Kick-off: pipe inspection crawler robot

Our sewer crews need a tethered, wheeled crawler that drives a camera through live drains so they can record defects without sending anyone in. We will run the machines ourselves and repair them in our own depots. We need 200 a year.

Pipes run from DN 300 to DN 700. In every size the camera must sit within 10 mm of the pipe's axis, and must move from its lowest to its highest position within 20 s. It must look in any direction: endless turning about the pipe's axis, one turn within 10 s, and at least 100° of tilt each way. Crews will knock it and turn it by hand. They must also see behind when reversing.

Driving speed is at least 20 m/min in DN 600 and 700, and 12 m/min in DN 300. The crawler pulls 80 N of tether on the level, climbs 30° with the tether slack, and turns on the spot in a manhole chamber.

Two people carry it and will grab it by whatever is on top, so keep it under 28 kg. Its rigid length, with the tether attached, stays under 750 mm so that it can be turned in a 1 m chamber. Any refitting between pipe sizes is done at the roadside with one hand tool.

It works in sewage and grit, sealed to IP68 at 10 m of water. A leak must show before the machine goes down.

It must work with our existing reels: 150 V DC and 2.9 A peak, through 200 m of 7.5 mm tether, with 280 W continuous at the crawler. The tether has a 0.75 mm² power pair and an earth, screened pairs for video and data, and an aramid braid good for 3 kN. If power fails, the reel hauls the crawler back with up to 1 kN.

Depots must be able to change motors, bearings, seals, cameras and cables themselves.

The designer's answer:

**Where the camera has to be**

The wheels ride up the curve of the pipe, so pipe size sets the camera's height above the axles. A small wheel of 66 mm radius, rounded off outward, touches a DN 300 pipe 90 mm from the middle, where its radius is 62.5. That puts the pipe's axis √(150² − 90²) − 62.5 = 57.5 mm above the axles. In DN 700 that wheel would need √(350² − 80²) − 66 = 275 mm. A 210 mm tyre on a 280 mm track needs about 207.

I choose two wheel sets and a lift that carries the camera from 35 to 245 mm above the axles. The small set centres it from DN 300 to about DN 640, the large set from about DN 440 to DN 760. A single small set would need a taller lift and would be slow in big pipes.

**What the wheels must push**

At 25 kg the crawler weighs 245 N. A 30° slope takes 123 N, or 6.4 N m a side on the large tyres. Turning on the spot is worse. With a friction coefficient of 0.7 and a 260 mm wheelbase, scrub is 0.7 × 245 × 0.13 = 22 N m. Across the 280 mm track that is 80 N, or 8.4 N m, a side.

Each side has one 80 W gearmotor giving 7.5 N m at 85 rpm. A 2:1 bevel pair turns this across to 42.5 rpm and about 14 N m after losses. That is 267 N at the tyres, already more than the crawler's weight, so a bigger motor would only spin the wheels. One motor per wheel would need six sealed drives, and a wheel in the air would waste its share.

**Gears down both sides**

Five equal spur gears a side, module 1.25 with 52 teeth, link three axles 130 mm apart. Chain would need tensioning inside a sealed room. At 14 N m a tooth carries 14 / 0.0325 = 430 N, about 105 MPa at its root on an 8 mm face, and 190 × 2.5 × √(430 × 2 / (8 × 65)) = 610 MPa on its flank. Quenched and tempered 42CrMo4 endures about 200 and 700, even with the idlers' reversed bending.

The large wheel hangs far outboard, so at the corners the outer bearing moves 20 mm out, inside the small wheel. The bearings then stand 35.5 mm apart. With the whole machine on one wheel the outer one sees 245 × 98 / 35.5 = 680 N, well inside a 6902's static rating of about 2.2 kN. The axles are 420 stainless with a hardened, ground land under a double-lip seal, and a skirt on the wheel flange shields the seal from grit. The middle wheels reach 4 mm below the hull and drive when it straddles a ridge.

The small wheels stay on. The large wheels go on outside them, each clamped by one M8 screw, and the same screw holds the small wheel alone.

**Lifting straight up**

A swinging parallelogram with 270 mm arms would shift the camera 131 mm lengthwise over the stroke. A scissor with the same links lifts it vertically and folds onto the hull. The links are 4 mm 304 plate, fixed at the rear and rolling in slots at the front.

The price is leverage. Nearly flat, the actuator moves 1 mm for every 12.4 mm of lift. Raising about 5 kg takes 5 × 9.81 × 12.4 = 0.6 kN from a 1.2 kN actuator. Carrying the crawler by its top hangs about 20 kg on it, or 2.4 kN, against a static rating of 3 kN. The 14 mm push shaft then bends at about 115 MPa. The 6 mm clevis pin is stressed harder: 1.2 kN a side on a lever of about 5 mm, over 21 mm³, is near 300 MPa. That is above the yield of soft 303, about 240 MPa, and a hard jerk doubles it, so the pin is hardened 420 stainless, which yields above 1000 MPa. The screw locks itself, so no brake is needed.

**A head that looks anywhere**

Roll about the pipe's axis plus tilt across it reaches every direction up to 120° from straight ahead, and a slip ring makes the roll endless. Each axis has a 16 mm gearmotor of 0.4 N m and 20 rpm behind three spur gears, 18 to 48 teeth. That gives 1.07 N m before gear losses, and 45°/s. The balanced camera needs little of it.

Hand-turning would break the gearheads, so each pinion sits in a friction clutch set to 0.55 N m, which slips at 1.47 N m on the axis. Gravity and a magnet restore the zeros afterwards.

**Keeping water out**

The hull is one sealed volume, and the upper housing with the head is another, since air passes the slip ring. O-rings close their joints. They are filled with dry air at about 0.5 bar, and pressure sensors show a leak before the dive. Relief valves protect hull and upper housing.

**Power and leads**

The tether's power pair is 2 × 200 × 0.0175 / 0.75 = 9.3 Ω, so 2.9 A leaves about 123 V. A 100 to 200 V converter in the upper housing makes 48 V, which keeps 150 V out of the hull. A coiled lead joins the tether's plug to the upper housing and stretches with the lift. A second lead feeds the hull, clipped to a kerb on the lid and to one link, so that it stays out from under the folding actuator.

In the tether plug the aramid is potted in a stainless anchor that bears on the plug's halves, and the cores run on unloaded.

**Making 200 a year**

Housings, covers and fork are milled from 6061. Castings would need patterns and would still need every bearing seat and sealing face machined. Milling allows deep, square-bottomed rooms but wants cutter radii in the corners. Shafts and pins are turned, gears hobbed, rails and links laser cut. The small tyres are NBR moulded onto their hubs. Motors, actuator, bevel gears, bearings, seals, cameras, connectors and large pneumatic tyres are bought.

**Building and opening it**

Axles and gears go in first and are closed by the side covers. The motors come as one unit on a bracket, lowered in, slid into mesh and dowelled, so it returns to the same mesh after repair. Then come the lid, rails, scissor, the upper housing with its head already on, tether plug and wheels. Axle bearings slide into their seats, and the tilt bearings and seals come off outward.

Glued in, the rear camera could only be changed with its block, so a plastic bridge and two screws press it onto a shoulder behind its glass.

Each depot gets a kit. For head motors it holds pullers for the idler's pin and the old clutch, clutches already set, and the compound that bonds them on once the motor is in. For cables it holds new tether anchors with their epoxy, and a mould and resin for splices.

**Check against the brief**

- DN 300 to 700, camera centred: met; the axis lies 57.5 to 207 mm above the axles, and the lift covers 35 to 245. Beyond the wheels themselves, the tightest point in DN 300 is their screws, about 16 mm from the wall.
- Lift in 20 s: met; 44 mm at 3 mm/s is 15 s.
- Turn in 10 s, 100° of tilt: met, with 8 s and 120°.
- Knocks and hand-turning: clutches fitted; slip torque to be tested, and the gearheads' peak rating to be confirmed above 0.55 N m.
- Rear view: met, with a camera and two lamps.
- Speed: met, about 26 m/min in DN 600 and 700, and 17 in DN 300.
- 80 N pull, 30° climb, turning: torque met, with at most 8.4 N m a side of about 14. On the large wheels turning takes 80 N a side of 0.7 × 245 / 2 = 86 N of grip, which the sideways scrub shares, so it isn't shown. On the small wheels the crawler weighs 20.5 kg and the track is only 153 mm, so turning takes 18.3 / 0.153 × 0.066 = 7.9 N m a side. This needs 120 N a side and they grip with 0.7 × 201 / 2 = 70 N, so they will spin and turning isn't met; how well it still turns is to be tested. The climb needs a friction coefficient of 0.58, so grip on slime is to be tested too; if the wheels slip, they need a softer tread.
- Under 28 kg: met, 25 kg on the large wheels. Carrying by the top: not safe yet, because of the actuator's thin margin, and to be tested.
- Under 750 mm: met, about 680 without the flexible bend guard.
- One tool at the roadside: met, four screws and a 6 mm key.
- IP68 at 10 m: to be tested. Leak warning: met by the pressure sensors.
- Grit: missed, as it can jam the camera in the 0.6 mm gaps beside it.
- Reel supply: not shown yet; 48 V × 5.2 A through a converter of an assumed 90% is 277 W of 280, and the 6.5 A peak draws about 2.8 A of 2.9 from the reel. The efficiency and the warm tether's resistance are to be measured, and the drives' current limit lowered if either figure is passed.
- Hauling at 1 kN: the metal parts hold. The plug's tang is weakest beside the anchor's head, with 12 MPa of tension and at most 500 × 3.7 / 19 = 97 MPa of bending, where 6061-T6 yields at about 240. The potting is to be pull-tested. Even locked wheels skid at about 170 N.
- Depot repair: met for drive motors, bearings, seals and both cameras, and with the depot kit for head motors and cables. Missed for the lift actuator: changing it means pressing an inner link off its shafts.

Weak spots still open:
- The folded hull lead bends to an estimated 17 mm radius, under four diameters. It is a wearing part with a plug at each end, and its life is to be tested before release; if that is short, the lead must be thinner or fold in a wider loop.
- The head lamps dim themselves in still air, to an estimated 60%. Whether that shows defects in DN 700 is to be tried; if not, the barrel needs more cooling surface.

**To do next**

The model that follows has none of these yet, and all four hold up its release.

1. A hard jerk on the top while carrying can use up the actuator's 25% margin. The actuator must hold 2 × 2.4 = 4.8 kN at rest and may get thicker, and the other lift parts are to be recalculated.
2. The camera has only 0.6 mm a side between the fork's cheeks, so grit can jam it. The barrel must be narrower, at the cost of room inside; trials with grit will set the gap.
3. The push shaft must draw out through one link, which needs a wider lug, sized with the new actuator.
4. The small corner wheels must shrink to make room for larger middle wheels, which then take most of the weight on a flat floor. Turning must then be tried in a manhole chamber on both wheel sets; if the large wheels spin too much, their track must widen.

design.py (build123d, millimetres) builds the pieces and their assembly, and ends with product, the parts list, where each made piece names the folder of its shop programs. Its other words: bodies: what moves as one, the first standing still; joins: how the copies of a body hold; joints: a tree, each at 0 in the pose drawn; stops: copies that meet at the end of a range; loops: pins that close a linkage; couples: gears, screws, belts and cables; rolls: how it runs on the floor; springs: their two ends; order: each copy with the way it comes from, and how far; show: about six seconds of the product at work; along: threaded on before the wire is fixed; yearly: how many are made in a year; spec: the ratings, loads, sizes and flows of such a product; drives: what moves each axis; tools: tool points with their payload; harnesses: wires and cables with their ends, holds and runs, cut to length. Part 1 of 4:

FILE: design.py
"""Pipe inspection crawler: six driven axle ends, a scissor lift and a roll-and-tilt camera head."""
import math

from build123d import *

# X is forward and Y left. Hull sizes count from the middle axle, sizes of the upper housing from the
# line of the upper lift pins, and sizes of the collar and the head from the roll axis.

# Threads, screws and seals
PITCH = {2: 0.4, 2.5: 0.45, 3: 0.5, 4: 0.7, 5: 0.8, 8: 1.25}
FINE = 1  # pitch of valves, sockets and the plunger
CLEAR = {2: 2.4, 2.5: 2.9, 3: 3.4, 4: 4.5, 5: 5.5, 8: 9}
CAP_HEAD = {2: (3.8, 1.5), 2.5: (4.5, 2), 3: (5.5, 2.5), 4: (7, 3), 5: (8.5, 4), 8: (13, 6)}  # across, key
BUTTON_HEAD = {3: (5.7, 2), 4: (7.6, 2.5), 5: (9.5, 3)}
CORD, GROOVE_W, GROOVE_DEEP, SEAL_LAND = 1.5, 2.1, 1.15, 2.3  # O-rings are squeezed by 23%
LEAD_IN = 0.4
PRESS, SLIP, TIGHT = 0.03, 0.04, 0.02  # on the diameter; seats for bought rings and pins are TIGHT under size
SLIDE = 0.01  # over size: seats that a standing outer ring slides into
BACKLASH, HEAD_BACKLASH = 0.08, 0.04  # taken off each spur gear of the wheel drives, and of the head

# Wheels
TYRE_D, TYRE_W, TRACK, TREAD_BLOCKS = 210, 82, 280, 44
AXLE_Z, AXLE_PITCH = TYRE_D / 2, 130
AXLES = [(k * AXLE_PITCH, 0) for k in (-1, 0, 1)]
IDLERS = [(k * AXLE_PITCH / 2, 0) for k in (-1, 1)]
BEAD_R, FLANGE_R, WELL_R, RIM_W, RIM_LIP = 50.4, 58, 46, 62, 4  # 4 inch rim to ETRTO
RIM_IN, RIM_OUT, RIM_WEB = (TRACK - RIM_W) / 2, (TRACK + RIM_W) / 2, (138, 144)
SPOKES, SPOKE_W, SPOKE_HUB_R, SPOKE_HUB_Y, SPOKE_SEAT = 8, 5, 21, 158, 151
FLANGE_Y, HUB_WEB, PILOT_END, PILOT_D, WHEEL_BOLT_R, WASHER_T = 72, (79, 84.5), 88, 20, 15, 2
MIDDLE_R, MIDDLE_HUB_R, MIDDLE_Y, MIDDLE_W, MIDDLE_LUGS = 48, 28, 63, 26, 12
INNER_R, INNER_HUB_R, INNER_Y, INNER_W, INNER_LUGS = 66, 46, 73, 22, 24
OUTBOARD = 20  # at the corners the outer bearing, seal and flange stand so much further out, inside the small wheel
AXLE_END, FLANGE_FLOOR, WHEEL_SCREW_L = 82.5, 84.5, 25  # the flange's closed end is the seat of the wheel's screw
EXTENSION_WEB, SCREW_WELL = (PILOT_END + OUTBOARD + 0.5, PILOT_END + OUTBOARD + 6.5), 17.3
SKIRT_R, SKIRT_Y, SKIRT_GAP, BELL_R = 22, 65, 0.5, 27  # the flange turns round the cover's boss and keeps grit from the seal
TYRE_VALVE_Y, HUB_LAND = 153, 1.5  # the mould shuts on the hubs' lands

# Hull
HULL_X, HULL_Y, HULL_Z, HULL_CHAMFER = (-186, 172), 54, 44, 20
BAY, BAY_FLOOR = (-172, 136, -38, 38, 9.5), -33  # x, x, y, y, corner radius
NOTCH, NOTCH_FLOOR, NOTCH_LIP_R = (147, 190, -32, 32, 6.5), 1, 0.5  # takes the chin when the lift is folded
GEAR_FLOOR, GEAR_ROOM_R, GEAR_SEAL_R = 45, 34.6, 36.7
COVER_Y, COVER_BOSS_Y, COVER_BOSS_D, COVER_SCREW_R = 58, 69.5, 38, 40.4
INNER_BEARING_Y, AXLE_SEAL_Y, AXLE_HEX, SMALL_HEX, HEX_PLAY = 39, 62.2, 13, 10, 0.1
LID_Z, LID_Y = 49, 57.5
AXLE_LAND = (17, HULL_Y + 7, FLANGE_Y - 1.5)  # diameter, from, to: hardened and ground for the seal
CORNER_LAND = (AXLE_LAND[0], AXLE_LAND[1] + OUTBOARD, AXLE_LAND[2] + OUTBOARD)
COVER_KEY = 8  # the middle screws stand off centre, so that a cover fits one way only
COVER_SCREWS = [(x or COVER_KEY, s * COVER_SCREW_R) for x, _ in sorted(AXLES + IDLERS) for s in (-1, 1)] + [
    (k * (AXLE_PITCH + COVER_SCREW_R * math.cos(math.radians(30))), s * COVER_SCREW_R / 2) for k in (-1, 1) for s in (-1, 1)]
LID_SCREWS = [(x, s * 47) for x in (-165, -100, -35, 30, 95, 155) for s in (-1, 1)] + [(-180, 0), (142.4, 0)]
HULL_VALVE, HULL_RELIEF, HULL_SOCKET = (-158, 20), (-158, -20), (-111, 29)

# Wheel drives
GEAR_M, GEAR_TEETH, GEAR_FACE = 1.25, 52, (45.5, 53.5)
BEVEL_M, BEVEL_TEETH, BEVEL_FACE = 2, (15, 30), 10
BEVEL_HUB_Y, PINION_BACK, PINION_BEARINGS = 22, 55.5, (33, 45.8)  # the pinion's sizes count from the apex
IDLER_PIN_Y, IDLER_BORE = 40.5, 10.09  # pressing closes the bush by 0.025, which leaves 0.055 on the pin
MOTOR_X, MOTOR_Y, MOTOR_D, MOTOR_L, MOTOR_BOLT_R, MOTOR_GRIP = -69, 19, 37, 132, 15, 3
BRACKET_X, BRACKET_Y, BRACKET_Z, FOOT_T = (-98, -77), 37, 26, 10
PLATE_SCREWS = [(s * 31, k * 21) for s in (-1, 1) for k in (-1, 1)]
PLATE_DOWELS = [(0, s * 20) for s in (-1, 1)]
FOOT_SCREWS = [(x, s * 12) for x in (-129, -116) for s in (-1, 1)]
FOOT_X, FOOT_DOWELS, FOOT_DOWEL_D = -138, [(-130, 0), (-114, 0)], 6
BOARD_T, SPACER_L = 1.6, 5
DRIVE_BOARD, DRIVE_BOARD_X = (44, 140, -35, 35, 7), 176  # the board's own x runs rearward from there
DRIVE_BOARD_HOLES = [(x, s * 29.5) for x in (49.5, 134.5) for s in (-1, 1)]
DRIVE_BOARD_POSTS = [(DRIVE_BOARD_X - x, y) for x, y in DRIVE_BOARD_HOLES]
RESISTOR, RESISTOR_T, RESISTOR_PINS = (-25, -9), 5, (26, 5.08)  # TO-247

# Lift
LINK_L, LINK_T, LINK_R, LIFT_ANGLE = 270, 4, 9, 40
PIVOT_X, PIVOT_Z, FOLDED, STROKE = -125, 63, 22, 210
INNER_LINK_Y, OUTER_LINK_Y, RAIL_Y, RAIL_T = 32, 37.2, 42, 2  # inner faces
PIN_D, PIN_END, ROLLER_D, ROLLER_END, END_PLAY = 8, 44.6, 11, 44.3, 0.3
CENTRE_HEAD_D, CENTRE_CLIP_Y, CLIP_GROOVE, CLIP_T = 9.6, 31.2, (5, 0.9), 0.7
RAIL_X, RAIL_TOP = (-160, 171), 74
RAIL_SCREWS = [(x, 52.5) for x in (-140, -52, 42, 130)]
PUSH_ALONG, PUSH_BELOW, PUSH_D = 58, 16, 14  # the shaft that the actuator pushes, on the inner links
CLEVIS, ACTUATOR_Y, ACTUATOR_D, ACTUATOR_BODY, EYE_W = (122, -17), 14, 26, 174, 10
CLEVIS_SCREWS, CLEVIS_SEAT, CLEVIS_W, CLEVIS_PIN_D = [(136, 18), (147, 18)], -7, 20, 6
PIVOT_BLOCK, PIVOT_BORE_Y = (-116, 31.2), 27.2  # front and side of the housing's block between the inner links, and the floor of its pin holes
LEAD_D, LEAD_CLIP_T, LEAD_CLIP_REACH = 4.6, 1.2, 10.5  # the lift lead and its clips
KERB_CLIP, LINK_CLIP, LINK_CLIP_STAND = (-87, -1), (80, -12), 4  # the clips' screws, by the lower pivot and on the right inner link
KERB_SCREWS, KERB_T, KERB_W, KERB_RIM, KERB_EDGE = [(KERB_CLIP[0], 11), (41, 1)], 5, 4, 6, (0, 3)  # edge: y of the guiding side, rear and front
KERB_DOWELS, KERB_DOWEL_OUT = [(KERB_CLIP[0], 5), (47, KERB_SCREWS[1][1])], 1.5

# Upper housing
TOP_X, TOP_Y, TOP_Z, SHOULDER_Z, END_Z = (-146, 173), 42, 27, 20, -11
BELLY_X, BELLY_Y, BELLY_Z, LEDGE_Z = (-136, 157), 29, -3, 10
TOP_LID_X, TOP_LID_Y, TOP_LID_SEAT = (-136, 163), 39, 23.5
TOP_BAY, TOP_FLOOR, TOP_BOSS, CLEVIS_PAD = (-126, 153, -26, 26, 6.5), -0.5, 3.5, 8
TOP_LID_SCREWS = [(x, s * 33.5) for x in (-120, -30, 60, 150) for s in (-1, 1)]
UPPER_RAIL_Z = (-10.9, 19.5)  # folded, it lies on the lower rail
UPPER_RAIL_SCREWS = [(-140.5, 2), (-140.5, 14.5), (-6, 14.5), (165, 14.5)]
TOP_SOCKET, ACTUATOR_SOCKET, RELIEF_VALVE = (-133, 15), (140, -18), (-36, 0)
TOP_SOCKET_BAY, TOP_SOCKET_TURN = (-142.5, -100, -12, 24.5, 9.5), 45  # the lift lead's plug lies at the upper pivot
CONVERTER_X, CONVERTER, CONVERTER_PINS = -87.5, (58.4, 36.8, 12.7), (25.4, 7.62)  # quarter brick, to DOSA
INLET_Z, INLET_PLUG_ROOM = TOP_BOSS + CONVERTER[2] + 0.5, (-116, -89, -22, -2, 6.5)  # the inlet board rests on the shoulders of the brick's pins
CONVERTER_SCREWS = [(CONVERTER_X + k * 23.6, s * 13.1) for k in (-1, 1) for s in (-1, 1)]
INLET_BOARD, INLET_CAN, INLET_CAN_PINS = (-122.5, -51, -20, 20, 2), (-145, -125), [(-120.5, s * 2.5) for s in (-1, 1)]
INLET_CAN_Z, CUP_SEAT, CUP_L = 10.8, 14.5, 23  # the inlet capacitor's insulating cup
WIRE_WAY_Y, WIRE_WAY_Z = 16, 10.5
EARTH, SERRATED_T, LUG_T = (-38, -20), 0.8, 0.8
MAIN_BOARD = (-24, 112, -24, 24, 2)
MAIN_BOARD_HOLES = [(x, s * 20.5) for x in (-20, 44, 108) for s in (-1, 1)]
REAR_X, REAR_Z, REAR_BAY, REAR_WALL = -172, -14, (-35, 35, -5.5, 17, 8), -165
REAR_PANEL, REAR_FACE = (-8, 31, -7, 19, 5), REAR_X - 1  # raised round camera and lamps
REAR_SCREWS = [(s * y, z) for y, z in ((27, 23), (38, -7.5)) for s in (-1, 1)]
REAR_CAMERA, REAR_LAMPS, REAR_SOCKET, REAR_VALVE = (19, 5), [(-1, 12), (-1, 0)], (-22, 5.5), (-156, 5)
REAR_CAMERA_X = (REAR_FACE + 4, REAR_FACE + 18)  # from the shoulder behind its glass to its bridge
CAMERA_BRIDGE_SCREWS, CAMERA_BRIDGE_SEAT = [(8, 5), (30, 5)], REAR_WALL + 4.5
ELBOW, ELBOW_ANGLE, ELBOW_L, GLAND_L = 20, 45, 34, 12
GLASS_D, GLASS_T, GLASS_SEAT = 15, 2, 3
PLUG_GUARD = [(-96, 19), (-178, 19), (-180, 10), (-225, -21), (-232, -20), (-243, -28), (-224, -56), (-215, -50), (-212, -44), (-162, -10), (-96, -10)]
PLUG_GUARD_T, PLUG_GUARD_SEAT = 8, 4

# Lamp collar
HEAD_Z, COLLAR_X, BEZEL_X, COLLAR_WALL = -50, 199, 205, 182
COLLAR = [(35, 77), (61, 51), (61, -28), (49, -40)]  # left half of the outline
COLLAR_RIM, COLLAR_BEVEL, COLLAR_FLUTES = 9, 5, (36, 19, 2, -15)
COLLAR_LAMPS = [(s * y, z) for y, z in ((21, 62), (46, 40), (46, -22)) for s in (-1, 1)]
BEZEL_SCREWS = [(0, 73.6)] + [(s * y, z) for y, z in ((41, 66.2), (57.6, 27.5), (57.6, -6.5), (50, -34.2)) for s in (-1, 1)]
BEZEL_DOWELS = [(s * 57.6, 10.5) for s in (-1, 1)]  # they keep the roll bearings in line
COLLAR_SCREWS = [(s * 28, z) for z in (50, 62.5) for s in (-1, 1)]
COLLAR_BOARD_SCREWS = [(s * y, z) for y, z in ((33, 48), (44, -8)) for s in (-1, 1)]
COLLAR_SEAL, COLLAR_WIRES, CHIN_WIRES = (-37, 37, 42.5, 73.5, 7), (-17, 60.5), (-17.5, 21)
CHIN_X, CHIN, CHIN_BAY, CHIN_SEAT = 151, (-30, 30, -26, 38, 4), (-24, 24, -20, 32, 14), 158
CHIN_FLUTE = (157.5, 164.5, -17, 11, 3.3)
CHIN_SCREWS = [(s * 26, z) for z in (-22, 34) for s in (-1, 1)]
FRONT_BEARING_X, ROLL_END, SLIP_RING_X, BRIDGE_X = 191, 170, 163, (163, 168)
ROLL_LAND = (22, FRONT_BEARING_X + 8, BEZEL_X + 1)  # hardened and ground for the seal
BRIDGE_SCREWS, KEY, KEYWAY_TOP = [(-19.8, 0), (19.8, 0)], 3, 11.4

# Head; x counts from the front of the collar
FORK_X, ROOT_X, TILT_X, FORK_Y, CHEEK_IN, CHEEK_Z, FIN_Z = (5, 143), 51, 95, 35, 25.6, 31, 38
HEAD_Y, CHEEK_FLAT, NOSE, CHEEK_SEAT, CHEEK_HEEL = 44, 19, 13, 37, (5, 3)
FIN_GROOVES, NOSE_NOTCHES = (6, 12, 18), (-12, 0, 12)
CHEEK_BAY = (15, 117, -21, 21, 6.5)
CHEEK_SCREWS = [(x, s * 27.3) for x in (12, 85, 117) for s in (-1, 1)]
HEAD_M, HEAD_TEETH, HEAD_FACE = 0.8, (18, 40, 48), 4  # pinion, idler and wheel of both axes
IDLER_GAP = HEAD_M * (HEAD_TEETH[1] + HEAD_TEETH[2]) / 2
MOTOR_GAP = IDLER_GAP + HEAD_M * (HEAD_TEETH[0] + HEAD_TEETH[1]) / 2
ROLL_MOTOR_X, TILT_MOTOR_Y, GEAR_STAND, MOTOR_WALL = 175, 26, 9.5, 3  # gears stand so far from the motor's face
PINION_FACE, CLUTCH_D, CLUTCH_FLAT, CLUTCH_ENDS, CLUTCH_PITCH = (-0.4, HEAD_FACE + 0.3), 7, 2.9, (-4.8, 5.5), 0.75  # along the motor's shaft, from the gears
CLUTCH_WASHER_T, CLUTCH_SPRING, CLUTCH_NUT = 0.5, (14, 7.2, 0.8, 1), (10, 2)  # spring: outside, bore, thickness, fitted height (1.1 free); nut: across flats, thickness
HEAD_MOTOR_D, HEAD_MOTOR_L, HEAD_MOTOR_BOLT, SHAFT_FLAT = 16, 54, 6, 1.5
NECK_D, NECK_L, NECK_NOSE_D, NECK_END, NECK_SEAL = 28, 6.5, 16, 12, 9.4  # the spigot that the head plugs onto
NECK_SCREW, NECK_DIMPLE_R = 3.3, 12
TILT_BEARING_Y, TRUNNION_D, KNURL_W = 30, 10, 3
TILT_SEAL_D, TILT_SEAL_Y = 16.9, (26.6, 28.8)  # split groove to ISO 7425-2, for a PTFE rotary seal on a shaft of 12
TILT_HEX, TILT_HUB = 7, (35.1, 38.9)  # the tilt gear is clamped between these
HOME_MAGNET, MAGNET = (-26, -15), (6, 3)  # in the barrel's left side, behind the head board's Hall sensor
HEAD_BOARD, HEAD_BOARD_Y, HEAD_BOARD_HOLES = (26, 72, -19.5, 19.5, 2), 29, [(49.5, -16), (49.5, 16)]
TILT_RANGE, STOP_R = 120, 14.5
BARREL_R, BARREL_Y, BARREL_FRONT, BARREL_GROOVES = 42, 25, 20, (7.5, 14.5)
TRUNNION_LAND = (12 - TIGHT, BARREL_Y, FORK_Y)  # hardened and ground; bearing and seal slide off it for service
BARREL_BAY, CAMERA_LEDGE, CAMERA_SCREWS = (-19, 19, -28, 28, 8), 8, [(0, -23), (0, 23)]
FACE_X, WINDOW_X, WINDOW_Z, WINDOW = 26, 40, 18, (-22, 22, -15.5, 15.5, 3.5)
FACE_SCREWS = [(s * 21.5, k * 29) for s in (-1, 1) for k in (-1, 1)]
LAMP_BOARD_SCREWS = [(s * 14.5, k * 16.5) for s in (-1, 1) for k in (-1, 1)]  # they press the board into thermal paste beside each row of lamps
LASERS, LAMP_Z, LENS_D = [(-15, 0), (15, 0)], 23.5, 20
LAMP_PITCH, REFLECTOR_X = 7, 21
HEAD_LAMPS = [(s * k * LAMP_PITCH, s * LAMP_Z) for s in (1, -1) for k in (1.5, 0.5, -0.5, -1.5)]

# Guard and tail
GUARD_D, GUARD_Z, GUARD_Y, GUARD_ROOT, GUARD_X, GUARD_SPLAY, GUARD_R = 8, -19.5, 65, 26, (152, 184, 360), 60, 16
GUARD_SCREWS = [(162, s * GUARD_ROOT) for s in (-1, 1)]
TAIL_X, TAIL_BASE, TAIL_Y, TAIL_EAR_Z = -230, -196, 27, (-8, 27)
TAIL_SCREWS = [(s * 18, z) for z in (-15, 34) for s in (-1, 1)]
TOW_PIN, TOW_D, PLUNGER_Y, PLUNGER_L, DROOP = (-215, 8), 10, 17.5, 11.5, 14
CLAMP_T, CLAMP_X, CLAMP_TOP, TANG_X, CHANNEL_X, CHANNEL_R = 8, -56, 33, -76, -36, 14
CLAMP_SCREWS, SLEEVE_SCREW = [(-26.5, 26), (-50, 26), (-28, -9), (-50, -10)], (-62.5, -7.5)
SLEEVE_D, SLEEVE_L, SPRING_SEAT, SPRING_D, SPRING_L, SPRING_WIRE, TETHER_D = 38, 46, 28, 20, 320, 2, 7.5
CORES_D, COIL_CABLE_D, COIL_R, COIL_TURNS = 5.1, 6.5, 12, 4  # the cores with their screens; the coiled lead has no braid
COIL_AXIS, COIL_POTTED, BOOT_L = [(14, -14, 38), (54, -12, 142)], 18, 9  # from where the lead leaves the clamp
ANCHOR_X, ANCHOR_D, ANCHOR_L, ANCHOR_HEAD, ANCHOR_CONE = -69, 12, 28, (16, 3), (10.4, 6.7, 16)  # cone: mouth, throat, length
JACKET_END = 18  # from the anchor's head
SPLICE, SPLICE_Y = [(ANCHOR_X, -4.2), (-34, -4.2), (-30, 0), (-30, 22), (-43, 22), (-43, 17), (-54, 6), (ANCHOR_X, 6)], 5.5
SPLICE_ROOM = 0.2  # a side, between the cast block and its pocket
LINER_Z, LINER_L = CLAMP_X - TANG_X, 330  # the liner is the sleeve's grommet too

# Worked out from the sizes above
SIDES = (-1, 1)  # right, left
RISE = LINK_L * math.sin(math.radians(LIFT_ANGLE))
LIFT_ENDS = [math.degrees(math.asin(h / LINK_L)) for h in (FOLDED, FOLDED + STROKE)]
SLOT_X = [PIVOT_X + LINK_L * math.cos(math.radians(a)) for a in LIFT_ENDS[::-1]]
UP, DOWN = (Align.CENTER, Align.CENTER, Align.MIN), (Align.CENTER, Align.CENTER, Align.MAX)
TILT_GEAR_Y = TILT_MOTOR_Y + GEAR_STAND
WAY = {"x": Vector(1, 0, 0), "y": Vector(0, 1, 0), "z": Vector(0, 0, 1)}


def actuator_line(angle):
    """From the clevis pin to the push shaft, with the links at that angle."""
    return Vector(PUSH_ALONG, 0, -PUSH_BELOW).rotate(Axis.Y, angle) + Vector(PIVOT_X - CLEVIS[0], 0, -CLEVIS[1])


def circle_of(radius, count, start=0):
    return [(radius * math.cos(a), radius * math.sin(a)) for a in (math.radians(start + k * 360 / count) for k in range(count))]


def mirrored(half):
    return [*half, *[(-u, v) for u, v in half[::-1]]]


def grown(box, by):
    return box[0] - by, box[1] + by, box[2] - by, box[3] + by, box[4] + by


# ---------------------------------------------------------------- sketches and features
# A sketch across "x" is drawn in (y, z), across "y" in (x, z), across "z" in (x, y).

def outline(points, radius=0):
    with BuildSketch() as sketch:
        with BuildLine():
            Polyline(*points, close=True)
        make_face()
        if radius:
            fillet(sketch.vertices(), radius)
    return sketch.sketch


def panel(u0, u1, v0, v1, radius=0):
    return outline([(u0, v0), (u1, v0), (u1, v1), (u0, v1)], radius)


def discs(points, d):
    with BuildSketch() as sketch:
        with Locations(*points):
            Circle(d / 2)
    return sketch.sketch


def slot(u0, u1, v, width):
    with BuildSketch() as sketch:
        with Locations(((u0 + u1) / 2, v)):
            SlotCenterToCenter(u1 - u0, width)
    return sketch.sketch


def hexagon(across, within=0):
    """A hexagon, or what lies between it and a circle."""
    with BuildSketch() as sketch:
        if within:
            Circle(within / 2)
        RegularPolygon(across / 2, 6, major_radius=False, mode=Mode.SUBTRACT if within else Mode.ADD)
    return sketch.sketch


def across(axis, at):
    return {"x": Plane.YZ.offset(at), "y": Plane.XZ.offset(-at), "z": Plane.XY.offset(at)}[axis]


def spots(axis, points, at, way=1):
    """Places on a face, with z pointing that way along the axis."""
    face = across(axis, at)
    return [Plane(face.from_local_coords(tuple(p)), face.x_dir, WAY[axis] * way).location for p in points]


def pad(axis, sketch, start, end, mode=Mode.ADD):
    extrude(across(axis, min(start, end)) * sketch, amount=abs(end - start), dir=WAY[axis], mode=mode)


def pocket(axis, sketch, start, end):
    pad(axis, sketch, start, end, Mode.SUBTRACT)


def turned(profile, mode=Mode.ADD):
    """Revolves (radius, z) about Z; a third number chamfers that corner."""
    points = []
    for k, (r, z, *edge) in enumerate(profile):
        corner, ends = Vector(r, z), (profile[k - 1], profile[(k + 1) % len(profile)])
        points += [corner + (Vector(*end[:2]) - corner).normalized() * edge[0] for end in ends] if edge else [corner]
    revolve(Plane.XZ * outline(points), Axis.Z, mode=mode)


def drill(axis, points, d, face, end, point=False, sink=0):
    """Holes from face to end, with the drill's point, and a 90 degree countersink of that diameter."""
    way = math.copysign(1, face - end)
    with Locations(*spots(axis, points, end, way)):
        Cylinder(d / 2, abs(face - end), align=UP, mode=Mode.SUBTRACT)
        if point:
            Cone(0, d / 2, 0.3 * d, align=DOWN, mode=Mode.SUBTRACT)
    if sink:
        with Locations(*spots(axis, points, face, way)):
            Cone(d / 2, sink / 2, (sink - d) / 2, align=DOWN, mode=Mode.SUBTRACT)


def seat(axis, points, d, face, end):
    drill(axis, points, d, face, end, sink=d + 2 * LEAD_IN)


def tap(axis, points, size, face, tip):
    """Blind threads for screws that end at tip."""
    run_out = math.copysign(round(1.7 * PITCH[size], 1), tip - face)
    drill(axis, points, size, face, tip + run_out)
    drill(axis, points, round(size - PITCH[size] + 0.001, 1 if size > 3 else 2), face, tip + 2 * run_out, point=True)


def ream(axis, points, d, face, end, under=TIGHT):
    """Blind holes for pins."""
    seat(axis, points, d - under, face, end)
    drill(axis, points, d - 0.2, face, end + math.copysign(0.7, end - face), point=True)


def seal_groove(axis, line, face, way):
    """The groove for an O-ring that follows the rim of the sketch."""
    with BuildSketch() as band:
        offset(line, GROOVE_W / 2, mode=Mode.ADD)
        offset(line, -GROOVE_W / 2, mode=Mode.SUBTRACT)
    pocket(axis, band.sketch, face, face + way * GROOVE_DEEP)


def flank(module, teeth, backlash):
    """Root, foot, middle and tip of a 20 degree involute flank, as (radius, angle from the tooth's middle)."""
    pitch, pressure = module * teeth / 2, math.radians(20)
    base, root, tip = pitch * math.cos(pressure), pitch - 1.25 * module, pitch + module
    foot = max(base, root)

    def half(r):
        a = math.acos(base / max(r, base))
        return (math.pi * module / 2 - backlash) / (2 * pitch) + math.tan(pressure) - pressure - math.tan(a) + a
    return [(r, half(r)) for r in (root, foot, (foot + tip) / 2, tip)]


def gear(module, teeth, backlash=BACKLASH):
    """A spur gear with a tooth on +x."""
    side, step, edges = flank(module, teeth, backlash), 2 * math.pi / teeth, []
    for k in range(teeth):
        rise, fall, following = ([Vector(r * math.cos(mid + s * a), r * math.sin(mid + s * a)) for r, a in side]
                                 for mid, s in ((k * step, -1), (k * step, 1), ((k + 1) * step, -1)))
        edges += [Edge.make_three_point_arc(*p[1:]) for p in (rise, fall)]
        edges += [Edge.make_line(a, b) for a, b in (rise[:2], fall[:2], (rise[3], fall[3]), (fall[0], following[0])) if a != b]
    return Face(Wire(edges))


def bevel_teeth(teeth, mate, back):
    """A straight bevel gear with its apex at the origin and a gap on +x; back is the profile of its hub."""
    cone, reach = math.atan2(teeth, mate), BEVEL_M * math.hypot(teeth, mate) / 2
    virtual, toe = teeth / math.cos(cone), 1 - BEVEL_FACE / reach

    def spot(height, share, aside=0):
        return Vector(reach * math.sin(cone) + height * math.cos(cone), aside, reach * math.cos(cone) - height * math.sin(cone)) * share
    rim = [spot(h * BEVEL_M, share) for h, share in ((-1.5, toe), (1, toe), (1, 1), (-1.5, 1))]
    turned([(back[-1][0], rim[0].Z), *[(p.X, p.Z) for p in rim], *back])
    side = [(r, math.pi / virtual - a) for r, a in dict(flank(BEVEL_M, virtual, 0.2)).items()]
    side.append((side[-1][0] + 1, side[-1][1]))
    gap = [(r * math.cos(a) - BEVEL_M * virtual / 2, s * r * math.sin(a)) for s in (1, -1) for r, a in side[::s]]
    cutter = Solid.make_loft([Wire.make_polygon([spot(h, share, w) for h, w in gap]) for share in (toe - 0.01, 1.01)], ruled=True)
    with PolarLocations(0, teeth):
        add(cutter, mode=Mode.SUBTRACT)


# ---------------------------------------------------------------- standard parts

def shank(size, length):
    return [(0, -length), (size / 2, -length, min(0.12 * size, 0.6))]


def make_cap_screw(size, length):
    head, key = CAP_HEAD[size]
    with BuildPart() as screw:
        turned([*shank(size, length), (size / 2, 0), (head / 2, 0), (head / 2, size, 0.1 * size), (0, size)])
        pocket("z", hexagon(key), 0.45 * size, size)
    return screw.part


def make_button_screw(size, length):
    (head, key), high = BUTTON_HEAD[size], 0.55 * size
    with BuildPart() as screw:
        with BuildSketch(Plane.XZ):
            with BuildLine():
                Polyline((0.4 * size, high), (0, high), (0, 0), (head / 2, 0), (head / 2, 0.15 * high))
                RadiusArc((0.4 * size, high), (head / 2, 0.15 * high), 1.1 * size)
            make_face()
        revolve(axis=Axis.Z)
        turned([*shank(size, length), (size / 2, 0), (0, 0)])
        pocket("z", hexagon(key), 0.35 * high, high)
    return screw.part


def make_countersunk_screw(size, length):
    with BuildPart() as screw:
        turned([*shank(size, length), (size / 2, -0.62 * size), (1.12 * size, 0), (0, 0)])
        pocket("z", hexagon(BUTTON_HEAD[size][1]), -0.44 * size, 0)
    return screw.part


def make_set_screw(size, length):
    with BuildPart() as screw:
        turned([*shank(size, length), (size / 2, 0), (0, 0)])
        pocket("z", hexagon(size / 2), -0.6 * size, 0)
    return screw.part


def make_dowel(d, length):
    with BuildPart() as pin:
        Cylinder(d / 2, length, align=UP)
        chamfer(pin.edges().filter_by(GeomType.CIRCLE), d / 10)
    return pin.part


def make_pull_dowel():
    """ISO 8735: an M4 screw draws it out of its blind hole."""
    with BuildPart() as pin:
        add(make_dowel(FOOT_DOWEL_D, 16))
        drill("z", [(0, 0)], 4, 16, 10)
    return pin.part


def make_nut(size, flats, thick):
    with BuildPart() as nut:
        pad("z", hexagon(flats), 0, thick)
        Hole(size / 2)
    return nut.part


def make_disc_spring():
    d, bore, thick, high = CLUTCH_SPRING
    with BuildPart() as spring:
        turned([(bore / 2, 0), (d / 2, high - thick), (d / 2, high), (bore / 2, thick)])
    return spring.part


def make_lead_clip():
    """A P-clip, screwed shut; the lead runs along x."""
    r = LEAD_D / 2 + LEAD_CLIP_T
    with BuildPart() as clip:
        pad("x", discs([(-LEAD_CLIP_REACH, r)], 2 * r), -5, 5)
        pad("z", panel(-5, 5, -LEAD_CLIP_REACH, 5), 0, 2 * LEAD_CLIP_T)
        drill("x", [(-LEAD_CLIP_REACH, r)], LEAD_D, 5, -5)
        drill("z", [(0, 0)], 4.4, 2 * LEAD_CLIP_T, 0)
    return clip.part


def make_ring(bore, d, length):
    with BuildPart() as ring:
        Cylinder(d / 2, length, align=UP)
        if bore:
            Hole(bore / 2)
    return ring.part


def make_inner_ring(bore, d, width):
    return make_ring(bore, bore + 0.32 * (d - bore), width)


def make_outer_ring(bore, d, width):
    inside, land = (bore + 0.36 * (d - bore)) / 2, (d - 0.3 * (d - bore)) / 2
    with BuildPart() as ring:
        turned([(inside, 0.3), (land, 0.3), (land, 0), (d / 2, 0, 0.3), (d / 2, width, 0.3), (land, width), (land, width - 0.3), (inside, width - 0.3)])
    return ring.part


def make_shaft_seal(shaft, d, width=7):
    """Two sprung lips back to back: one keeps the air in, the other the water out."""
    r, room = shaft / 2, (d - shaft) / 2
    half = [(0.18, 0.43), (0, 0.22), (0.2, 0.04), (0.38, 0.08), (0.38, 0.3), (0.32, 0.41), (0.72, 0.41), (0.76, 0), (0.93, 0), (1, 0.1)]
    with BuildPart() as seal:
        turned([(r + a * room, b * width) for a, b in half + [(a, 1 - b) for a, b in half[::-1]]])
    return seal.part


def make_swivel_seal():
    """A PTFE ring with a grease groove, which an O-ring presses onto the shaft; pressure from either side adds to the squeeze.

    It is drawn at its free size: the groove squeezes the O-ring's cord of 1.8 by 19%."""
    r, back, top, wide = TRUNNION_LAND[0] / 2, 7, 8.8, 2.1
    with BuildPart() as seal:
        turned([(r, 0, 0.2), (back, 0), (back, 0.5), (back + 0.45, 0.1), (top, 0.1, 0.6), (top, wide - 0.1, 0.6), (back + 0.45, wide - 0.1), (back, wide - 0.5),
                (back, wide), (r, wide, 0.2), (r, wide / 2 + 0.25), (r + 0.3, wide / 2), (r, wide / 2 - 0.25)])
    return seal.part


def make_circlip(groove, thick, lug, band):
    """DIN 471, sprung into its groove."""
    inner = groove / 2
    with BuildPart() as clip:
        with BuildSketch():
            with Locations((0, 0.2 * band)):
                Circle(inner + 0.8 * band)
            with Locations((-lug, -0.6 * inner), (lug, -0.6 * inner)):
                Rectangle(lug, inner + lug, align=(Align.CENTER, Align.MAX))
            Circle(inner + lug, mode=Mode.INTERSECT)
            Circle(inner, mode=Mode.SUBTRACT)
            Rectangle(lug, inner + 2 * lug, align=(Align.CENTER, Align.MAX), mode=Mode.SUBTRACT)
            with Locations(*[(s * lug, -math.sqrt((inner + lug / 2) ** 2 - lug ** 2)) for s in SIDES]):
                Circle(lug / 4, mode=Mode.SUBTRACT)
        extrude(amount=thick)
    return clip.part


def make_e_clip():
    with BuildPart() as clip:  # DIN 6799, open toward +x
        pad("z", discs([(0, 0)], 11), 0, CLIP_T)
        pocket("z", discs([(0, 0)], CLIP_GROOVE[0]), 0, CLIP_T)
        pocket("z", panel(0, 6, -2.05, 2.05), 0, CLIP_T)
    return clip.part


def make_o_ring(line):
    """An O-ring laid along the rim of the sketch."""
    path = line.wire()
    with BuildPart() as ring:
        with BuildSketch(Plane(path @ 0, z_dir=path % 0)):
            Circle(CORD / 2)
        sweep(path=path)
    return ring.part


def make_key():
    with BuildPart() as key:
        pad("z", slot(-3.5, 3.5, 0, KEY), 0, KEY)
    return key.part


def make_centre_bush():
    with BuildPart() as bush:
        turned([(4.02, -4.5), (5, -4.5, 0.3), (5, 0), (7.5, 0), (7.5, 1), (4.02, 1)])
    return bush.part


def make_fill_valve():
    with BuildPart() as valve:
        turned([(0, -6), (4, -6, 0.5), (4, 0), (7, 0), (7, 5, 1), (0, 5)])
        pocket("z", hexagon(12, 16), 1, 5)
    return valve.part


def make_relief_valve():
    with BuildPart() as valve:
        turned([(0, -6), (4, -6, 0.5), (4, 0), (11, 0), (11, 3.5, 1.2), (0, 3.5)])
        pocket("z", hexagon(4), 1, 3.5)
    return valve.part


def make_bulkhead_socket():
    """Low-profile underwater connector: the plug comes from +x."""
    with BuildPart() as socket:
        pad("z", panel(-7, 7, -7, 7, 2), 0, 13)
        turned([(0, -6), (5, -6, 0.5), (5, 0), (0, 0)])
        drill("x", [(0, 7)], 8, 7, 0)
    return socket.part


def make_lead_plug():
    with BuildPart() as plug:
        turned([(0, -6), (4, -6, 0.5), (4, 0), (5.8, 0), (5.8, 8), (4, 14), (0, 14)])
    return plug.part


# ---------------------------------------------------------------- hull and wheel drives

def gear_seal_line():
    return slot(-AXLE_PITCH, AXLE_PITCH, 0, 2 * GEAR_SEAL_R)


def make_hull():
    (rear, front), low = HULL_X, HULL_CHAMFER - HULL_Z
    with BuildPart() as hull:
        pad("y", outline([(rear, HULL_Z), (rear, low), (rear + HULL_CHAMFER, -HULL_Z), (front - HULL_CHAMFER, -HULL_Z), (front, low), (front, HULL_Z)]), -HULL_Y, HULL_Y)
        pocket("z", panel(*BAY), BAY_FLOOR, HULL_Z)
        pocket("z", panel(*NOTCH), NOTCH_FLOOR, HULL_Z)
        fillet(hull.edges(Select.LAST).filter_by(Axis.Z).group_by(Axis.X)[-1], NOTCH_LIP_R)
        seal_groove("z", panel(*grown(BAY, SEAL_LAND)), HULL_Z, -1)
        for s in SIDES:  # gear rooms with their bearing seats, each packed with 25 g of lithium EP grease NLGI 1
            pocket("y", slot(-AXLE_PITCH, AXLE_PITCH, 0, 2 * GEAR_ROOM_R), s * GEAR_FLOOR, s * HULL_Y)
            seal_groove("y", gear_seal_line(), s * HULL_Y, -s)
            seat("y", AXLES, 24 + SLIDE, s * GEAR_FLOOR, s * INNER_BEARING_Y)  # bearing 6901
            drill("y", AXLES, 20.5, s * GEAR_FLOOR, s * 35)
            seat("y", IDLERS, 10 - TIGHT, s * GEAR_FLOOR, s * IDLER_PIN_Y)
            tap("y", COVER_SCREWS, 3, s * HULL_Y, s * (COVER_Y - 10))
        tap("z", LID_SCREWS, 3, HULL_Z, LID_Z - 10)
        tap("z", FOOT_SCREWS, 4, BAY_FLOOR, BAY_FLOOR - 6)
        ream("z", FOOT_DOWELS, FOOT_DOWEL_D, BAY_FLOOR, BAY_FLOOR - 6)
        tap("z", [*DRIVE_BOARD_POSTS, RESISTOR], 3, BAY_FLOOR, BAY_FLOOR - 5.4)
        tap("x", TAIL_SCREWS, 5, rear, rear + 8)
        drill("x", [(s * GUARD_ROOT, GUARD_Z) for s in SIDES], GUARD_D + 0.2, front, GUARD_X[0], point=True)
        drill("z", GUARD_SCREWS, 4, NOTCH_FLOOR, GUARD_Z)
        drill("z", GUARD_SCREWS, 8, NOTCH_FLOOR, NOTCH_FLOOR - 10)
    return hull.part


def make_gear_cover():
    (rear, front), high, c = HULL_X, HULL_Z - 0.2, HULL_CHAMFER
    half = [(rear, high - c), (rear + c, high), (front - c, high), (front, high - c)]
    with BuildPart() as cover:
        pad("z", outline(half + [(x, -z) for x, z in half[::-1]]), HULL_Y, COVER_Y)
        for axles, out in ((AXLES[1:2], 0), (AXLES[::2], OUTBOARD)):
            pad("z", discs(axles, COVER_BOSS_D), COVER_Y, COVER_BOSS_Y + out)
            drill("z", axles, 25, COVER_BOSS_Y + out, HULL_Y)
            seat("z", axles, 28 + SLIDE, HULL_Y, HULL_Y + out + 7.2)  # bearing 6902, with 0.2 of end play
            seat("z", axles, 30, COVER_BOSS_Y + out, AXLE_SEAL_Y + out)  # shaft seal 17 x 30 x 7
        seat("z", IDLERS, 10.03, HULL_Y, HULL_Y + 2.8)  # the idler pins locate the cover
        drill("z", COVER_SCREWS, CLEAR[3], COVER_Y, HULL_Y)
    return cover.part


def make_hull_lid():
    with BuildPart() as lid:
        pad("z", panel(*HULL_X, -LID_Y, LID_Y, 3), HULL_Z, LID_Z)
        pocket("z", panel(*NOTCH), HULL_Z, LID_Z)
        drill("z", LID_SCREWS, CLEAR[3], LID_Z, HULL_Z, sink=6.72)
        drill("z", [(x, s * y) for x, y in RAIL_SCREWS for s in SIDES], 4, LID_Z, HULL_Z)
        drill("z", [HULL_VALVE, HULL_RELIEF], 8, LID_Z, HULL_Z)
        drill("z", [HULL_SOCKET], 10, LID_Z, HULL_Z)
        drill("z", KERB_SCREWS, CLEAR[4], LID_Z, HULL_Z)
        drill("z", KERB_DOWELS, CLEAR[3], LID_Z, LID_Z - KERB_DOWEL_OUT - 0.3, point=True)
    return lid.part


def make_lead_kerb():
    """The lift lead rolls down along it, and stays out from under the actuator. It is the nut of both sealing screws."""
    (rear, left), (front, middle), (start, end), rim = *KERB_SCREWS, KERB_EDGE, KERB_RIM
    right, nose = KERB_CLIP[1] - rim, KERB_DOWELS[1][0] + rim
    with BuildPart() as kerb:
        pad("z", outline([(rear - rim, right), (rear + rim, right), (rear + rim, start), (front - rim, end), (front - rim, middle - rim), (nose, middle - rim),
                          (nose, end + KERB_W), (rear + rim, start + KERB_W), (rear + rim, left + rim), (rear - rim, left + rim)], KERB_W / 2), 0, KERB_T)
        drill("z", [KERB_CLIP, *KERB_SCREWS], 4, KERB_T, 0)
        seat("z", KERB_DOWELS, 3 - TIGHT, KERB_T, 0)
    return kerb.part


def axle_from(inner_end, out):
    """Journals for both bearings, hexagons for gear and wheel flange, and the seal's land."""
    (d, start, end), flange, tip = AXLE_LAND, FLANGE_Y + out, AXLE_END + out
    turned([*inner_end, (6, GEAR_FLOOR), (7.35, GEAR_FLOOR, 0.3), (7.35, HULL_Y + out), (7.5, HULL_Y + out + 0.4), (7.5, start + out), (d / 2, start + out),
            (d / 2, end + out), (8, flange), (7.5, flange), (7.5, tip, 1), (0, tip)])
    pocket("z", hexagon(AXLE_HEX - HEX_PLAY, 18), GEAR_FLOOR, HULL_Y)
    pocket("z", hexagon(AXLE_HEX - HEX_PLAY, 18), flange, tip)
    tap("z", [(0, 0)], 8, tip, PILOT_END + out + WASHER_T - WHEEL_SCREW_L)  # deep enough for the same screw with the large wheel off


def clipped_axle(out):
    y = INNER_BEARING_Y
    with BuildPart() as axle:
        axle_from([(0, y - 2), (6, y - 2, 0.3), (6, y - 1.1), (5.75, y - 1.1), (5.75, y), (6, y)], out)
    return axle.part


def make_axle():
    return clipped_axle(OUTBOARD)


def make_middle_axle():
    return clipped_axle(0)


def make_axle_spacer():
    return make_ring(15.2, 18.5, OUTBOARD)


def make_drive_axle():
    y = BEVEL_HUB_Y
    with BuildPart() as axle:
        axle_from([(0, y - 2.2), (4.95, y - 2.2, 0.3), (4.95, y - 1.1), (4.8, y - 1.1), (4.8, y), (6, y, 0.5)], OUTBOARD)
        pocket("z", hexagon(SMALL_HEX - HEX_PLAY, 14), y, INNER_BEARING_Y)
    return axle.part


def make_axle_gear():
    with BuildPart() as wheel:
        pad("z", gear(GEAR_M, GEAR_TEETH), *GEAR_FACE)
        pad("z", discs([(0, 0)], 19), GEAR_FLOOR, HULL_Y)
        pocket("z", hexagon(AXLE_HEX), GEAR_FLOOR, HULL_Y)
    return wheel.part


def make_idler_gear():
    with BuildPart() as wheel:
        pad("z", gear(GEAR_M, GEAR_TEETH), *GEAR_FACE)
        seat("z", [(0, 0)], 14, *GEAR_FACE[::-1])
    return wheel.part


def make_idler_bush():
    """It runs in the gear room's grease, on a hardened pin."""
    r, y0, y1 = (14 + PRESS) / 2, GEAR_FLOOR + 0.15, HULL_Y - 0.15
    with BuildPart() as bush:
        turned([(IDLER_BORE / 2, y0, 0.3), (r, y0, 0.3), (r, y1, 0.3), (IDLER_BORE / 2, y1, 0.3)])
    return bush.part


def make_bevel_wheel():
    back, hub = INNER_BEARING_Y - MOTOR_Y, BEVEL_HUB_Y - MOTOR_Y
    with BuildPart() as wheel:
        bevel_teeth(*BEVEL_TEETH[::-1], [(27, back - 1.5), (7.8, back - 1.5), (7.8, back), (0, back), (0, hub), (11, hub, 0.5)])
        pocket("z", hexagon(SMALL_HEX), hub, back)
    return wheel.part


def make_bevel_pinion():
    shoulder, clip, hub = PINION_BEARINGS[0], PINION_BEARINGS[1] + 7, 20.01 / 2
    with BuildPart() as pinion:  # its hub runs in two bearings 6804, so the gearhead gives torque only
        bevel_teeth(*BEVEL_TEETH, [(11.5, 32), (11.5, shoulder), (hub, shoulder), (hub, clip), (9.5, clip), (9.5, clip + 1.3), (hub, clip + 1.3),
                                   (hub, PINION_BACK, 0.3), (5, PINION_BACK)])
        pocket("z", panel(0, 6.4, -1.5, 1.5), 0, PINION_BACK)
    return pinion.part


def make_pinion_spacer():
    return make_ring(20.2, 23.5, PINION_BEARINGS[1] - PINION_BEARINGS[0] - 7)


def make_drive_motor():
    r = MOTOR_D / 2
    with BuildPart() as motor:  # gearhead, motor and encoder cap
        turned([(0, 2), (11, 2, 0.3), (11, 0), (r, 0, 0.5), (r, -53, 0.5), (r - 1, -53), (r - 1, -123, 1), (13, -123), (13, -MOTOR_L, 1), (0, -MOTOR_L)])
        drill("z", circle_of(MOTOR_BOLT_R, 6, 30), 3, 0, -6)
        drill("z", [(0, 0)], 10.1, 2, -12)
        drill("z", [(0, 0)], 16.1, -9, -12)
    return motor.part


def make_drive_motor_shaft():
    with BuildPart() as shaft:
        turned([(0, -12), (8, -12), (8, -9), (5, -9), (5, 25, 0.5), (0, 25)])  # with the last planet carrier
        pad("z", panel(3, 6.2, -1.5, 1.5), 7, 23)  # its key
    return shaft.part


def motor_bolts():
    return [(s * MOTOR_Y + y, z) for s in SIDES for y, z in circle_of(MOTOR_BOLT_R, 6, 30)]


def make_motor_bracket():
    (back, front), foot, axes = BRACKET_X, BAY_FLOOR + FOOT_T, [(s * MOTOR_Y, 0) for s in SIDES]
    with BuildPart() as bracket:
        pad("x", panel(-BRACKET_Y, BRACKET_Y, BAY_FLOOR, BRACKET_Z), back, front)
        pad("z", panel(FOOT_X, back, -19, 19), BAY_FLOOR, foot)
        seat("x", axes, 32 + SLIDE, front, PINION_BEARINGS[0] - AXLE_PITCH)  # bearings 6804, with 0.2 of end play
        drill("x", axes, 29, front, back)
        tap("x", PLATE_SCREWS, 4, front, MOTOR_X - 16)
        ream("x", PLATE_DOWELS, 4, front, front - 6)
        drill("z", FOOT_SCREWS, CLEAR[4], foot, BAY_FLOOR)
        drill("z", FOOT_DOWELS[:1], FOOT_DOWEL_D + TIGHT, foot, BAY_FLOOR)  # under the bevels' apex; the second dowel sits in a slot
        pocket("z", slot(FOOT_DOWELS[1][0] - 1, FOOT_DOWELS[1][0] + 1, 0, FOOT_DOWEL_D + SLIP), BAY_FLOOR, foot)
    return bracket.part


def make_motor_plate():
    back, axes = BRACKET_X[1], [(s * MOTOR_Y, 0) for s in SIDES]
    with BuildPart() as plate:
        pad("x", panel(-BRACKET_Y, BRACKET_Y, -BRACKET_Z, BRACKET_Z, 2), back, MOTOR_X)
        seat("x", axes, 22.03, MOTOR_X, back)
        drill("x", axes, 29, back, back + 1.6)  # only the outer rings bear on it
        drill("x", motor_bolts(), CLEAR[3], MOTOR_X, back)
        drill("x", motor_bolts(), 6, back, MOTOR_X - MOTOR_GRIP)
        drill("x", PLATE_SCREWS, CLEAR[4], MOTOR_X, back)
        seat("x", PLATE_DOWELS, 4 + TIGHT, back, MOTOR_X)
    return plate.part


def make_brake_resistor():
    """It lies on the hull's floor in thermal paste."""
    tip, y = RESISTOR_PINS
    with BuildPart() as resistor:
        pad("z", panel(-5, 16, -8, 8), 0, RESISTOR_T)
        pad("x", discs([(s * y, RESISTOR_T / 2) for s in SIDES], 1), 16, tip)
        drill("z", [(0, 0)], 3.6, RESISTOR_T, 0)
    return resistor.part


def bare_board(sketch, holes, d):
    with BuildPart() as board:
        extrude(sketch, amount=BOARD_T, dir=(0, 0, 1))
        with Locations(*holes):
            Hole(d / 2)
    return board.part


def make_drive_board():
    return bare_board(panel(*DRIVE_BOARD), DRIVE_BOARD_HOLES, 3.2)

# ---------------------------------------------------------------- wheels; z counts from the hull's middle plane

def make_wheel_flange():
    pilot, skirt, face = (PILOT_D - SLIP) / 2, COVER_BOSS_D / 2 + SKIRT_GAP, COVER_BOSS_Y + 2 * SKIRT_GAP
    with BuildPart() as flange:
        turned([(0, FLANGE_Y), (9.5, FLANGE_Y), (9.5, face), (skirt, face), (skirt, SKIRT_Y, 0.5), (SKIRT_R, SKIRT_Y, 0.5), (SKIRT_R, HUB_WEB[0], 0.5),
                (pilot, HUB_WEB[0]), (pilot, PILOT_END, 0.5), (0, PILOT_END)])
        drill("z", [(0, 0)], 8.4, PILOT_END, FLANGE_Y)
        drill("z", [(0, 0)], AXLE_HEX - 0.1, FLANGE_Y, FLANGE_FLOOR)  # deeper than the hexagon, for the broach's chips
        pocket("z", hexagon(AXLE_HEX), FLANGE_Y, AXLE_END + 0.5)
        drill("z", circle_of(WHEEL_BOLT_R, 4, 45), 4, HUB_WEB[0], face)
    return flange.part


def make_middle_hub():
    start, end, inside = MIDDLE_Y - HUB_LAND, MIDDLE_Y + MIDDLE_W + HUB_LAND, MIDDLE_HUB_R - 3
    with BuildPart() as hub:
        turned([(inside, start, 0.5), (MIDDLE_HUB_R, start), (MIDDLE_HUB_R, end), (inside, end, 0.5), (inside, HUB_WEB[1]),
                (PILOT_D / 2, HUB_WEB[1]), (PILOT_D / 2, HUB_WEB[0], 0.6), (inside, HUB_WEB[0])])
        drill("z", circle_of(WHEEL_BOLT_R, 4, 45), CLEAR[4], *HUB_WEB)
    return hub.part


def make_inner_hub():
    """A bell over the cover's long boss and the wheel flange."""
    start, end, inside = INNER_Y - HUB_LAND, INNER_Y + INNER_W + HUB_LAND, INNER_HUB_R - 4
    web, bell = [y + OUTBOARD for y in HUB_WEB], SKIRT_R + 1
    with BuildPart() as hub:
        turned([(inside, start, 0.5), (INNER_HUB_R, start), (INNER_HUB_R, end), (BELL_R, end), (BELL_R, web[1], 1), (PILOT_D / 2, web[1]),
                (PILOT_D / 2, web[0], 0.6), (bell, web[0]), (bell, end - 4, 0.5), (inside, end - 4)])
        drill("z", circle_of(WHEEL_BOLT_R, 4, 45), CLEAR[4], *web)
    return hub.part


def pipe_tread(hub_r, radius, width, flat, tip_r):
    """The section of a tyre that tapers outward, to lie in the pipe's wall."""
    with BuildSketch(Plane.XZ) as section:
        with BuildLine():
            Polyline((tip_r, width), (hub_r, width), (hub_r, 0), (radius, 0), (radius, flat))
            TangentArc((radius, flat), (tip_r, width), tangent=(0, 1))
        make_face()
    return section.sketch


def make_middle_tyre():
    cross = [(32, 6), (32, 3), (38.5, 0), (32, -3), (32, -6), (42, -2), (49, -9), (49, -4), (45.5, 0), (49, 4), (49, 9), (42, 2)]
    with BuildPart() as tyre:
        with BuildSketch():  # crossed lugs with a stud between them
            with PolarLocations(0, MIDDLE_LUGS):
                add(outline(cross))
            with PolarLocations(42, MIDDLE_LUGS, 180 / MIDDLE_LUGS):
                Circle(2)
        extrude(amount=MIDDLE_W, dir=(0, 0, 1))
        revolve(pipe_tread(MIDDLE_HUB_R, MIDDLE_R, MIDDLE_W, 6, 34), Axis.Z, mode=Mode.INTERSECT)
        revolve(pipe_tread(MIDDLE_HUB_R, MIDDLE_R - 3, MIDDLE_W, 3, 31), Axis.Z)
    return tyre.part


def make_inner_tyre():
    with BuildPart() as tyre:
        revolve(pipe_tread(INNER_HUB_R, INNER_R, INNER_W, 7, 56), Axis.Z)
        with BuildSketch(Plane.XZ) as gap:
            Polygon((INNER_R + 1, 6), (INNER_R + 1, INNER_W), (51, INNER_W), (60, 6), align=None)
        notch = extrude(gap.sketch, amount=3.5, both=True, mode=Mode.PRIVATE)
        with PolarLocations(0, INNER_LUGS):
            add(notch, mode=Mode.SUBTRACT)
    return tyre.part


def make_wheel_extension():
    """One screw at the bottom of its well clamps both wheels to the axle."""
    y0, y1, pilot, (floor, web) = HUB_WEB[1] + OUTBOARD, RIM_WEB[0], (PILOT_D - SLIP) / 2, EXTENSION_WEB
    with BuildPart() as extension:
        turned([(PILOT_D / 2, y0, 0.5), (22, y0, 0.5), (22, y1, 0.5), (pilot, y1), (pilot, RIM_WEB[1] - 0.5, 0.5), (SCREW_WELL / 2, RIM_WEB[1] - 0.5),
                (SCREW_WELL / 2, web), (CLEAR[8] / 2, web), (CLEAR[8] / 2, floor), (PILOT_D / 2, floor)])
        drill("z", circle_of(WHEEL_BOLT_R, 4, 45), 7.3, y0, y0 + 4.5)  # the heads of the hub screws drive it
        tap("z", circle_of(WHEEL_BOLT_R, 4, 45), 4, y1, SPOKE_SEAT - 20)
    return extension.part


def make_rim():
    edge = RIM_IN - RIM_LIP
    with BuildPart() as rim:
        turned([(WELL_R, edge, 1), (FLANGE_R, edge, 1.5), (FLANGE_R, RIM_IN, 0.8), (BEAD_R, RIM_IN), (BEAD_R, RIM_OUT - 0.3, 0.8), (WELL_R, RIM_OUT - 0.3, 0.6),
                (WELL_R, RIM_WEB[1]), (PILOT_D / 2, RIM_WEB[1]), (PILOT_D / 2, RIM_WEB[0], 0.6), (WELL_R, RIM_WEB[0])])
        drill("z", circle_of(WHEEL_BOLT_R, 4, 45), CLEAR[4], *RIM_WEB)
        drill("y", [(0, TYRE_VALVE_Y)], 8, BEAD_R, WELL_R - 1)
    return rim.part


def make_spoked_flange():
    face, lip = RIM_OUT + RIM_LIP, WELL_R - 0.05
    with BuildPart() as flange:
        turned([(9, RIM_WEB[1]), (SPOKE_HUB_R, RIM_WEB[1], 0.5), (SPOKE_HUB_R, SPOKE_HUB_Y - 9), (lip, RIM_OUT - 6), (lip, RIM_OUT), (FLANGE_R, RIM_OUT, 0.8),
                (FLANGE_R, face, 1), (WELL_R + 2, face), (SPOKE_HUB_R, SPOKE_HUB_Y), (9, SPOKE_HUB_Y, 0.5)])
        with BuildSketch(Plane.XY.offset(RIM_WEB[1])) as windows:
            Circle(WELL_R - 2)
            Circle(SPOKE_HUB_R + 1, mode=Mode.SUBTRACT)
            with PolarLocations(WELL_R / 2, SPOKES, 180 / SPOKES):
                Rectangle(WELL_R, SPOKE_W, mode=Mode.SUBTRACT)
            fillet(windows.vertices(), 3.3)
        extrude(amount=face - RIM_WEB[1], mode=Mode.SUBTRACT)
        drill("z", circle_of(WHEEL_BOLT_R, 4, 45), CLEAR[4], SPOKE_HUB_Y, RIM_WEB[1])
        drill("z", circle_of(WHEEL_BOLT_R, 4, 45), 8, SPOKE_HUB_Y, SPOKE_SEAT)
    return flange.part


def make_tyre():
    r, w, bead, grip = TYRE_D / 2, TYRE_W / 2, RIM_W / 2, BEAD_R - 1.1
    with BuildPart() as tyre:
        with BuildSketch(Plane.XZ):
            with BuildLine():
                TangentArc((r, 0), (r - 4.5, 27), tangent=(0, 1))
                ThreePointArc((r - 4.5, 27), (r - 12.5, w - 3.5), (r - 25, w))
                ThreePointArc((r - 25, w), (r - 37, w - 3), (FLANGE_R + 0.5, bead))
                Polyline((FLANGE_R + 0.5, bead), (grip, bead), (grip, bead - 7), (FLANGE_R + 1, bead - 6))
                ThreePointArc((FLANGE_R + 1, bead - 6), (r - 25, w - 5), (r - 11, 25))
                TangentArc((r - 7, 0), (r - 11, 25), tangent=(0, 1))
                mirror(about=Plane.XZ)
            make_face()
            with Locations(*[(r - drop, s * y) for y, drop in ((6, 0), (18, 2), (29, 5)) for s in SIDES]):
                Rectangle(6, 2.5, mode=Mode.SUBTRACT)
        revolve(axis=Axis.Z)
        rows = [(-35, 8), (-23.5, 2), (-12, 0.4), (0, 0), (12, 0.4), (23.5, 2), (35, 8)]  # staggered rows of blocks
        with Locations(*[Rot(0, 0, (k + row / 2) * 360 / TREAD_BLOCKS) * Pos(r - drop + 2.5, 0, y) for row, (y, drop) in enumerate(rows) for k in range(TREAD_BLOCKS)]):
            Box(10, 3, 10.5, mode=Mode.SUBTRACT)
    return tyre.part


def make_tyre_valve():
    """Its swivel elbow looks out between two spokes."""
    with BuildPart() as valve:  # the elbow is screwed on after the valve
        turned([(0, -4), (4, -4, 0.4), (4, 0), (5.7, 0), (5.7, 4), (3.8, 4), (3.8, 5), (4.6, 5), (4.6, 17, 1), (0, 17)])
        pocket("z", hexagon(10, 14), 0, 4)
        pad("y", discs([(0, 12)], 7.6), 0, 12)
        pad("y", discs([(0, 12)], 9.6), 12, 21)
    return valve.part


# ---------------------------------------------------------------- guard and tail

def make_front_guard():
    root, bend, nose = GUARD_X
    half = [(root, GUARD_ROOT), (bend, GUARD_ROOT), (bend + (GUARD_Y - GUARD_ROOT) / math.tan(math.radians(GUARD_SPLAY)), GUARD_Y), (nose, GUARD_Y)]
    with BuildPart() as guard:
        with BuildLine():
            FilletPolyline(*half, *[(x, -y) for x, y in half[::-1]], radius=GUARD_R)
        with BuildSketch(Plane((root, GUARD_ROOT, 0), z_dir=(1, 0, 0))):
            Circle(GUARD_D / 2)
        sweep()
    return guard.part


def make_tail_block():
    low, high = TAIL_EAR_Z
    with BuildPart() as block:
        pad("x", panel(-TAIL_Y, TAIL_Y, -22, 42, 4), TAIL_BASE, HULL_X[0])
        for s in SIDES:
            pad("x", panel(s * (CLAMP_T + 0.15), s * TAIL_Y, low, high, 2), TAIL_X, TAIL_BASE)
        drill("x", TAIL_SCREWS, CLEAR[5], TAIL_BASE, HULL_X[0])
        drill("x", TAIL_SCREWS, 9.5, TAIL_BASE, TAIL_BASE + 2)
        seat("y", [TOW_PIN], TOW_D, TAIL_Y, -TAIL_Y)
        drill("z", [(TOW_PIN[0], PLUNGER_Y)], 8, high, TOW_PIN[1])
    return block.part


def make_tow_pin():
    """The plunger drops into a ring groove, however the pin is turned and from whichever side it comes."""
    r, root, half = (TOW_D - 2 * SLIP) / 2, 3.5, 2.2
    grooves = [(radius, s * PLUNGER_Y + k * half) for s in SIDES for radius, k in ((r, -1), (root, -1), (root, 1), (r, 1))]
    with BuildPart() as pin:
        turned([(0, -TAIL_Y - 4), (7.5, -TAIL_Y - 4, 0.5), (7.5, -TAIL_Y), (r, -TAIL_Y), *grooves, (r, TAIL_Y - 1, 1), (0, TAIL_Y - 1)])
    return pin.part


def make_lock_plunger():
    with BuildPart() as plunger:
        turned([(0, -PLUNGER_L - 4), (2, -PLUNGER_L - 4, 0.3), (2, -PLUNGER_L), (4, -PLUNGER_L, 0.5), (4, 0), (5.7, 0), (5.7, 5), (4.5, 5), (4.5, 14), (8, 17), (8, 23, 1.5), (0, 23)])
        pocket("z", hexagon(10, 14), 0, 5)
    return plunger.part


def splice_outline():
    with BuildSketch() as room:
        add(outline(SPLICE))
        fillet(room.vertices().sort_by(Axis.X)[2:], 3.3)
    return room.sketch
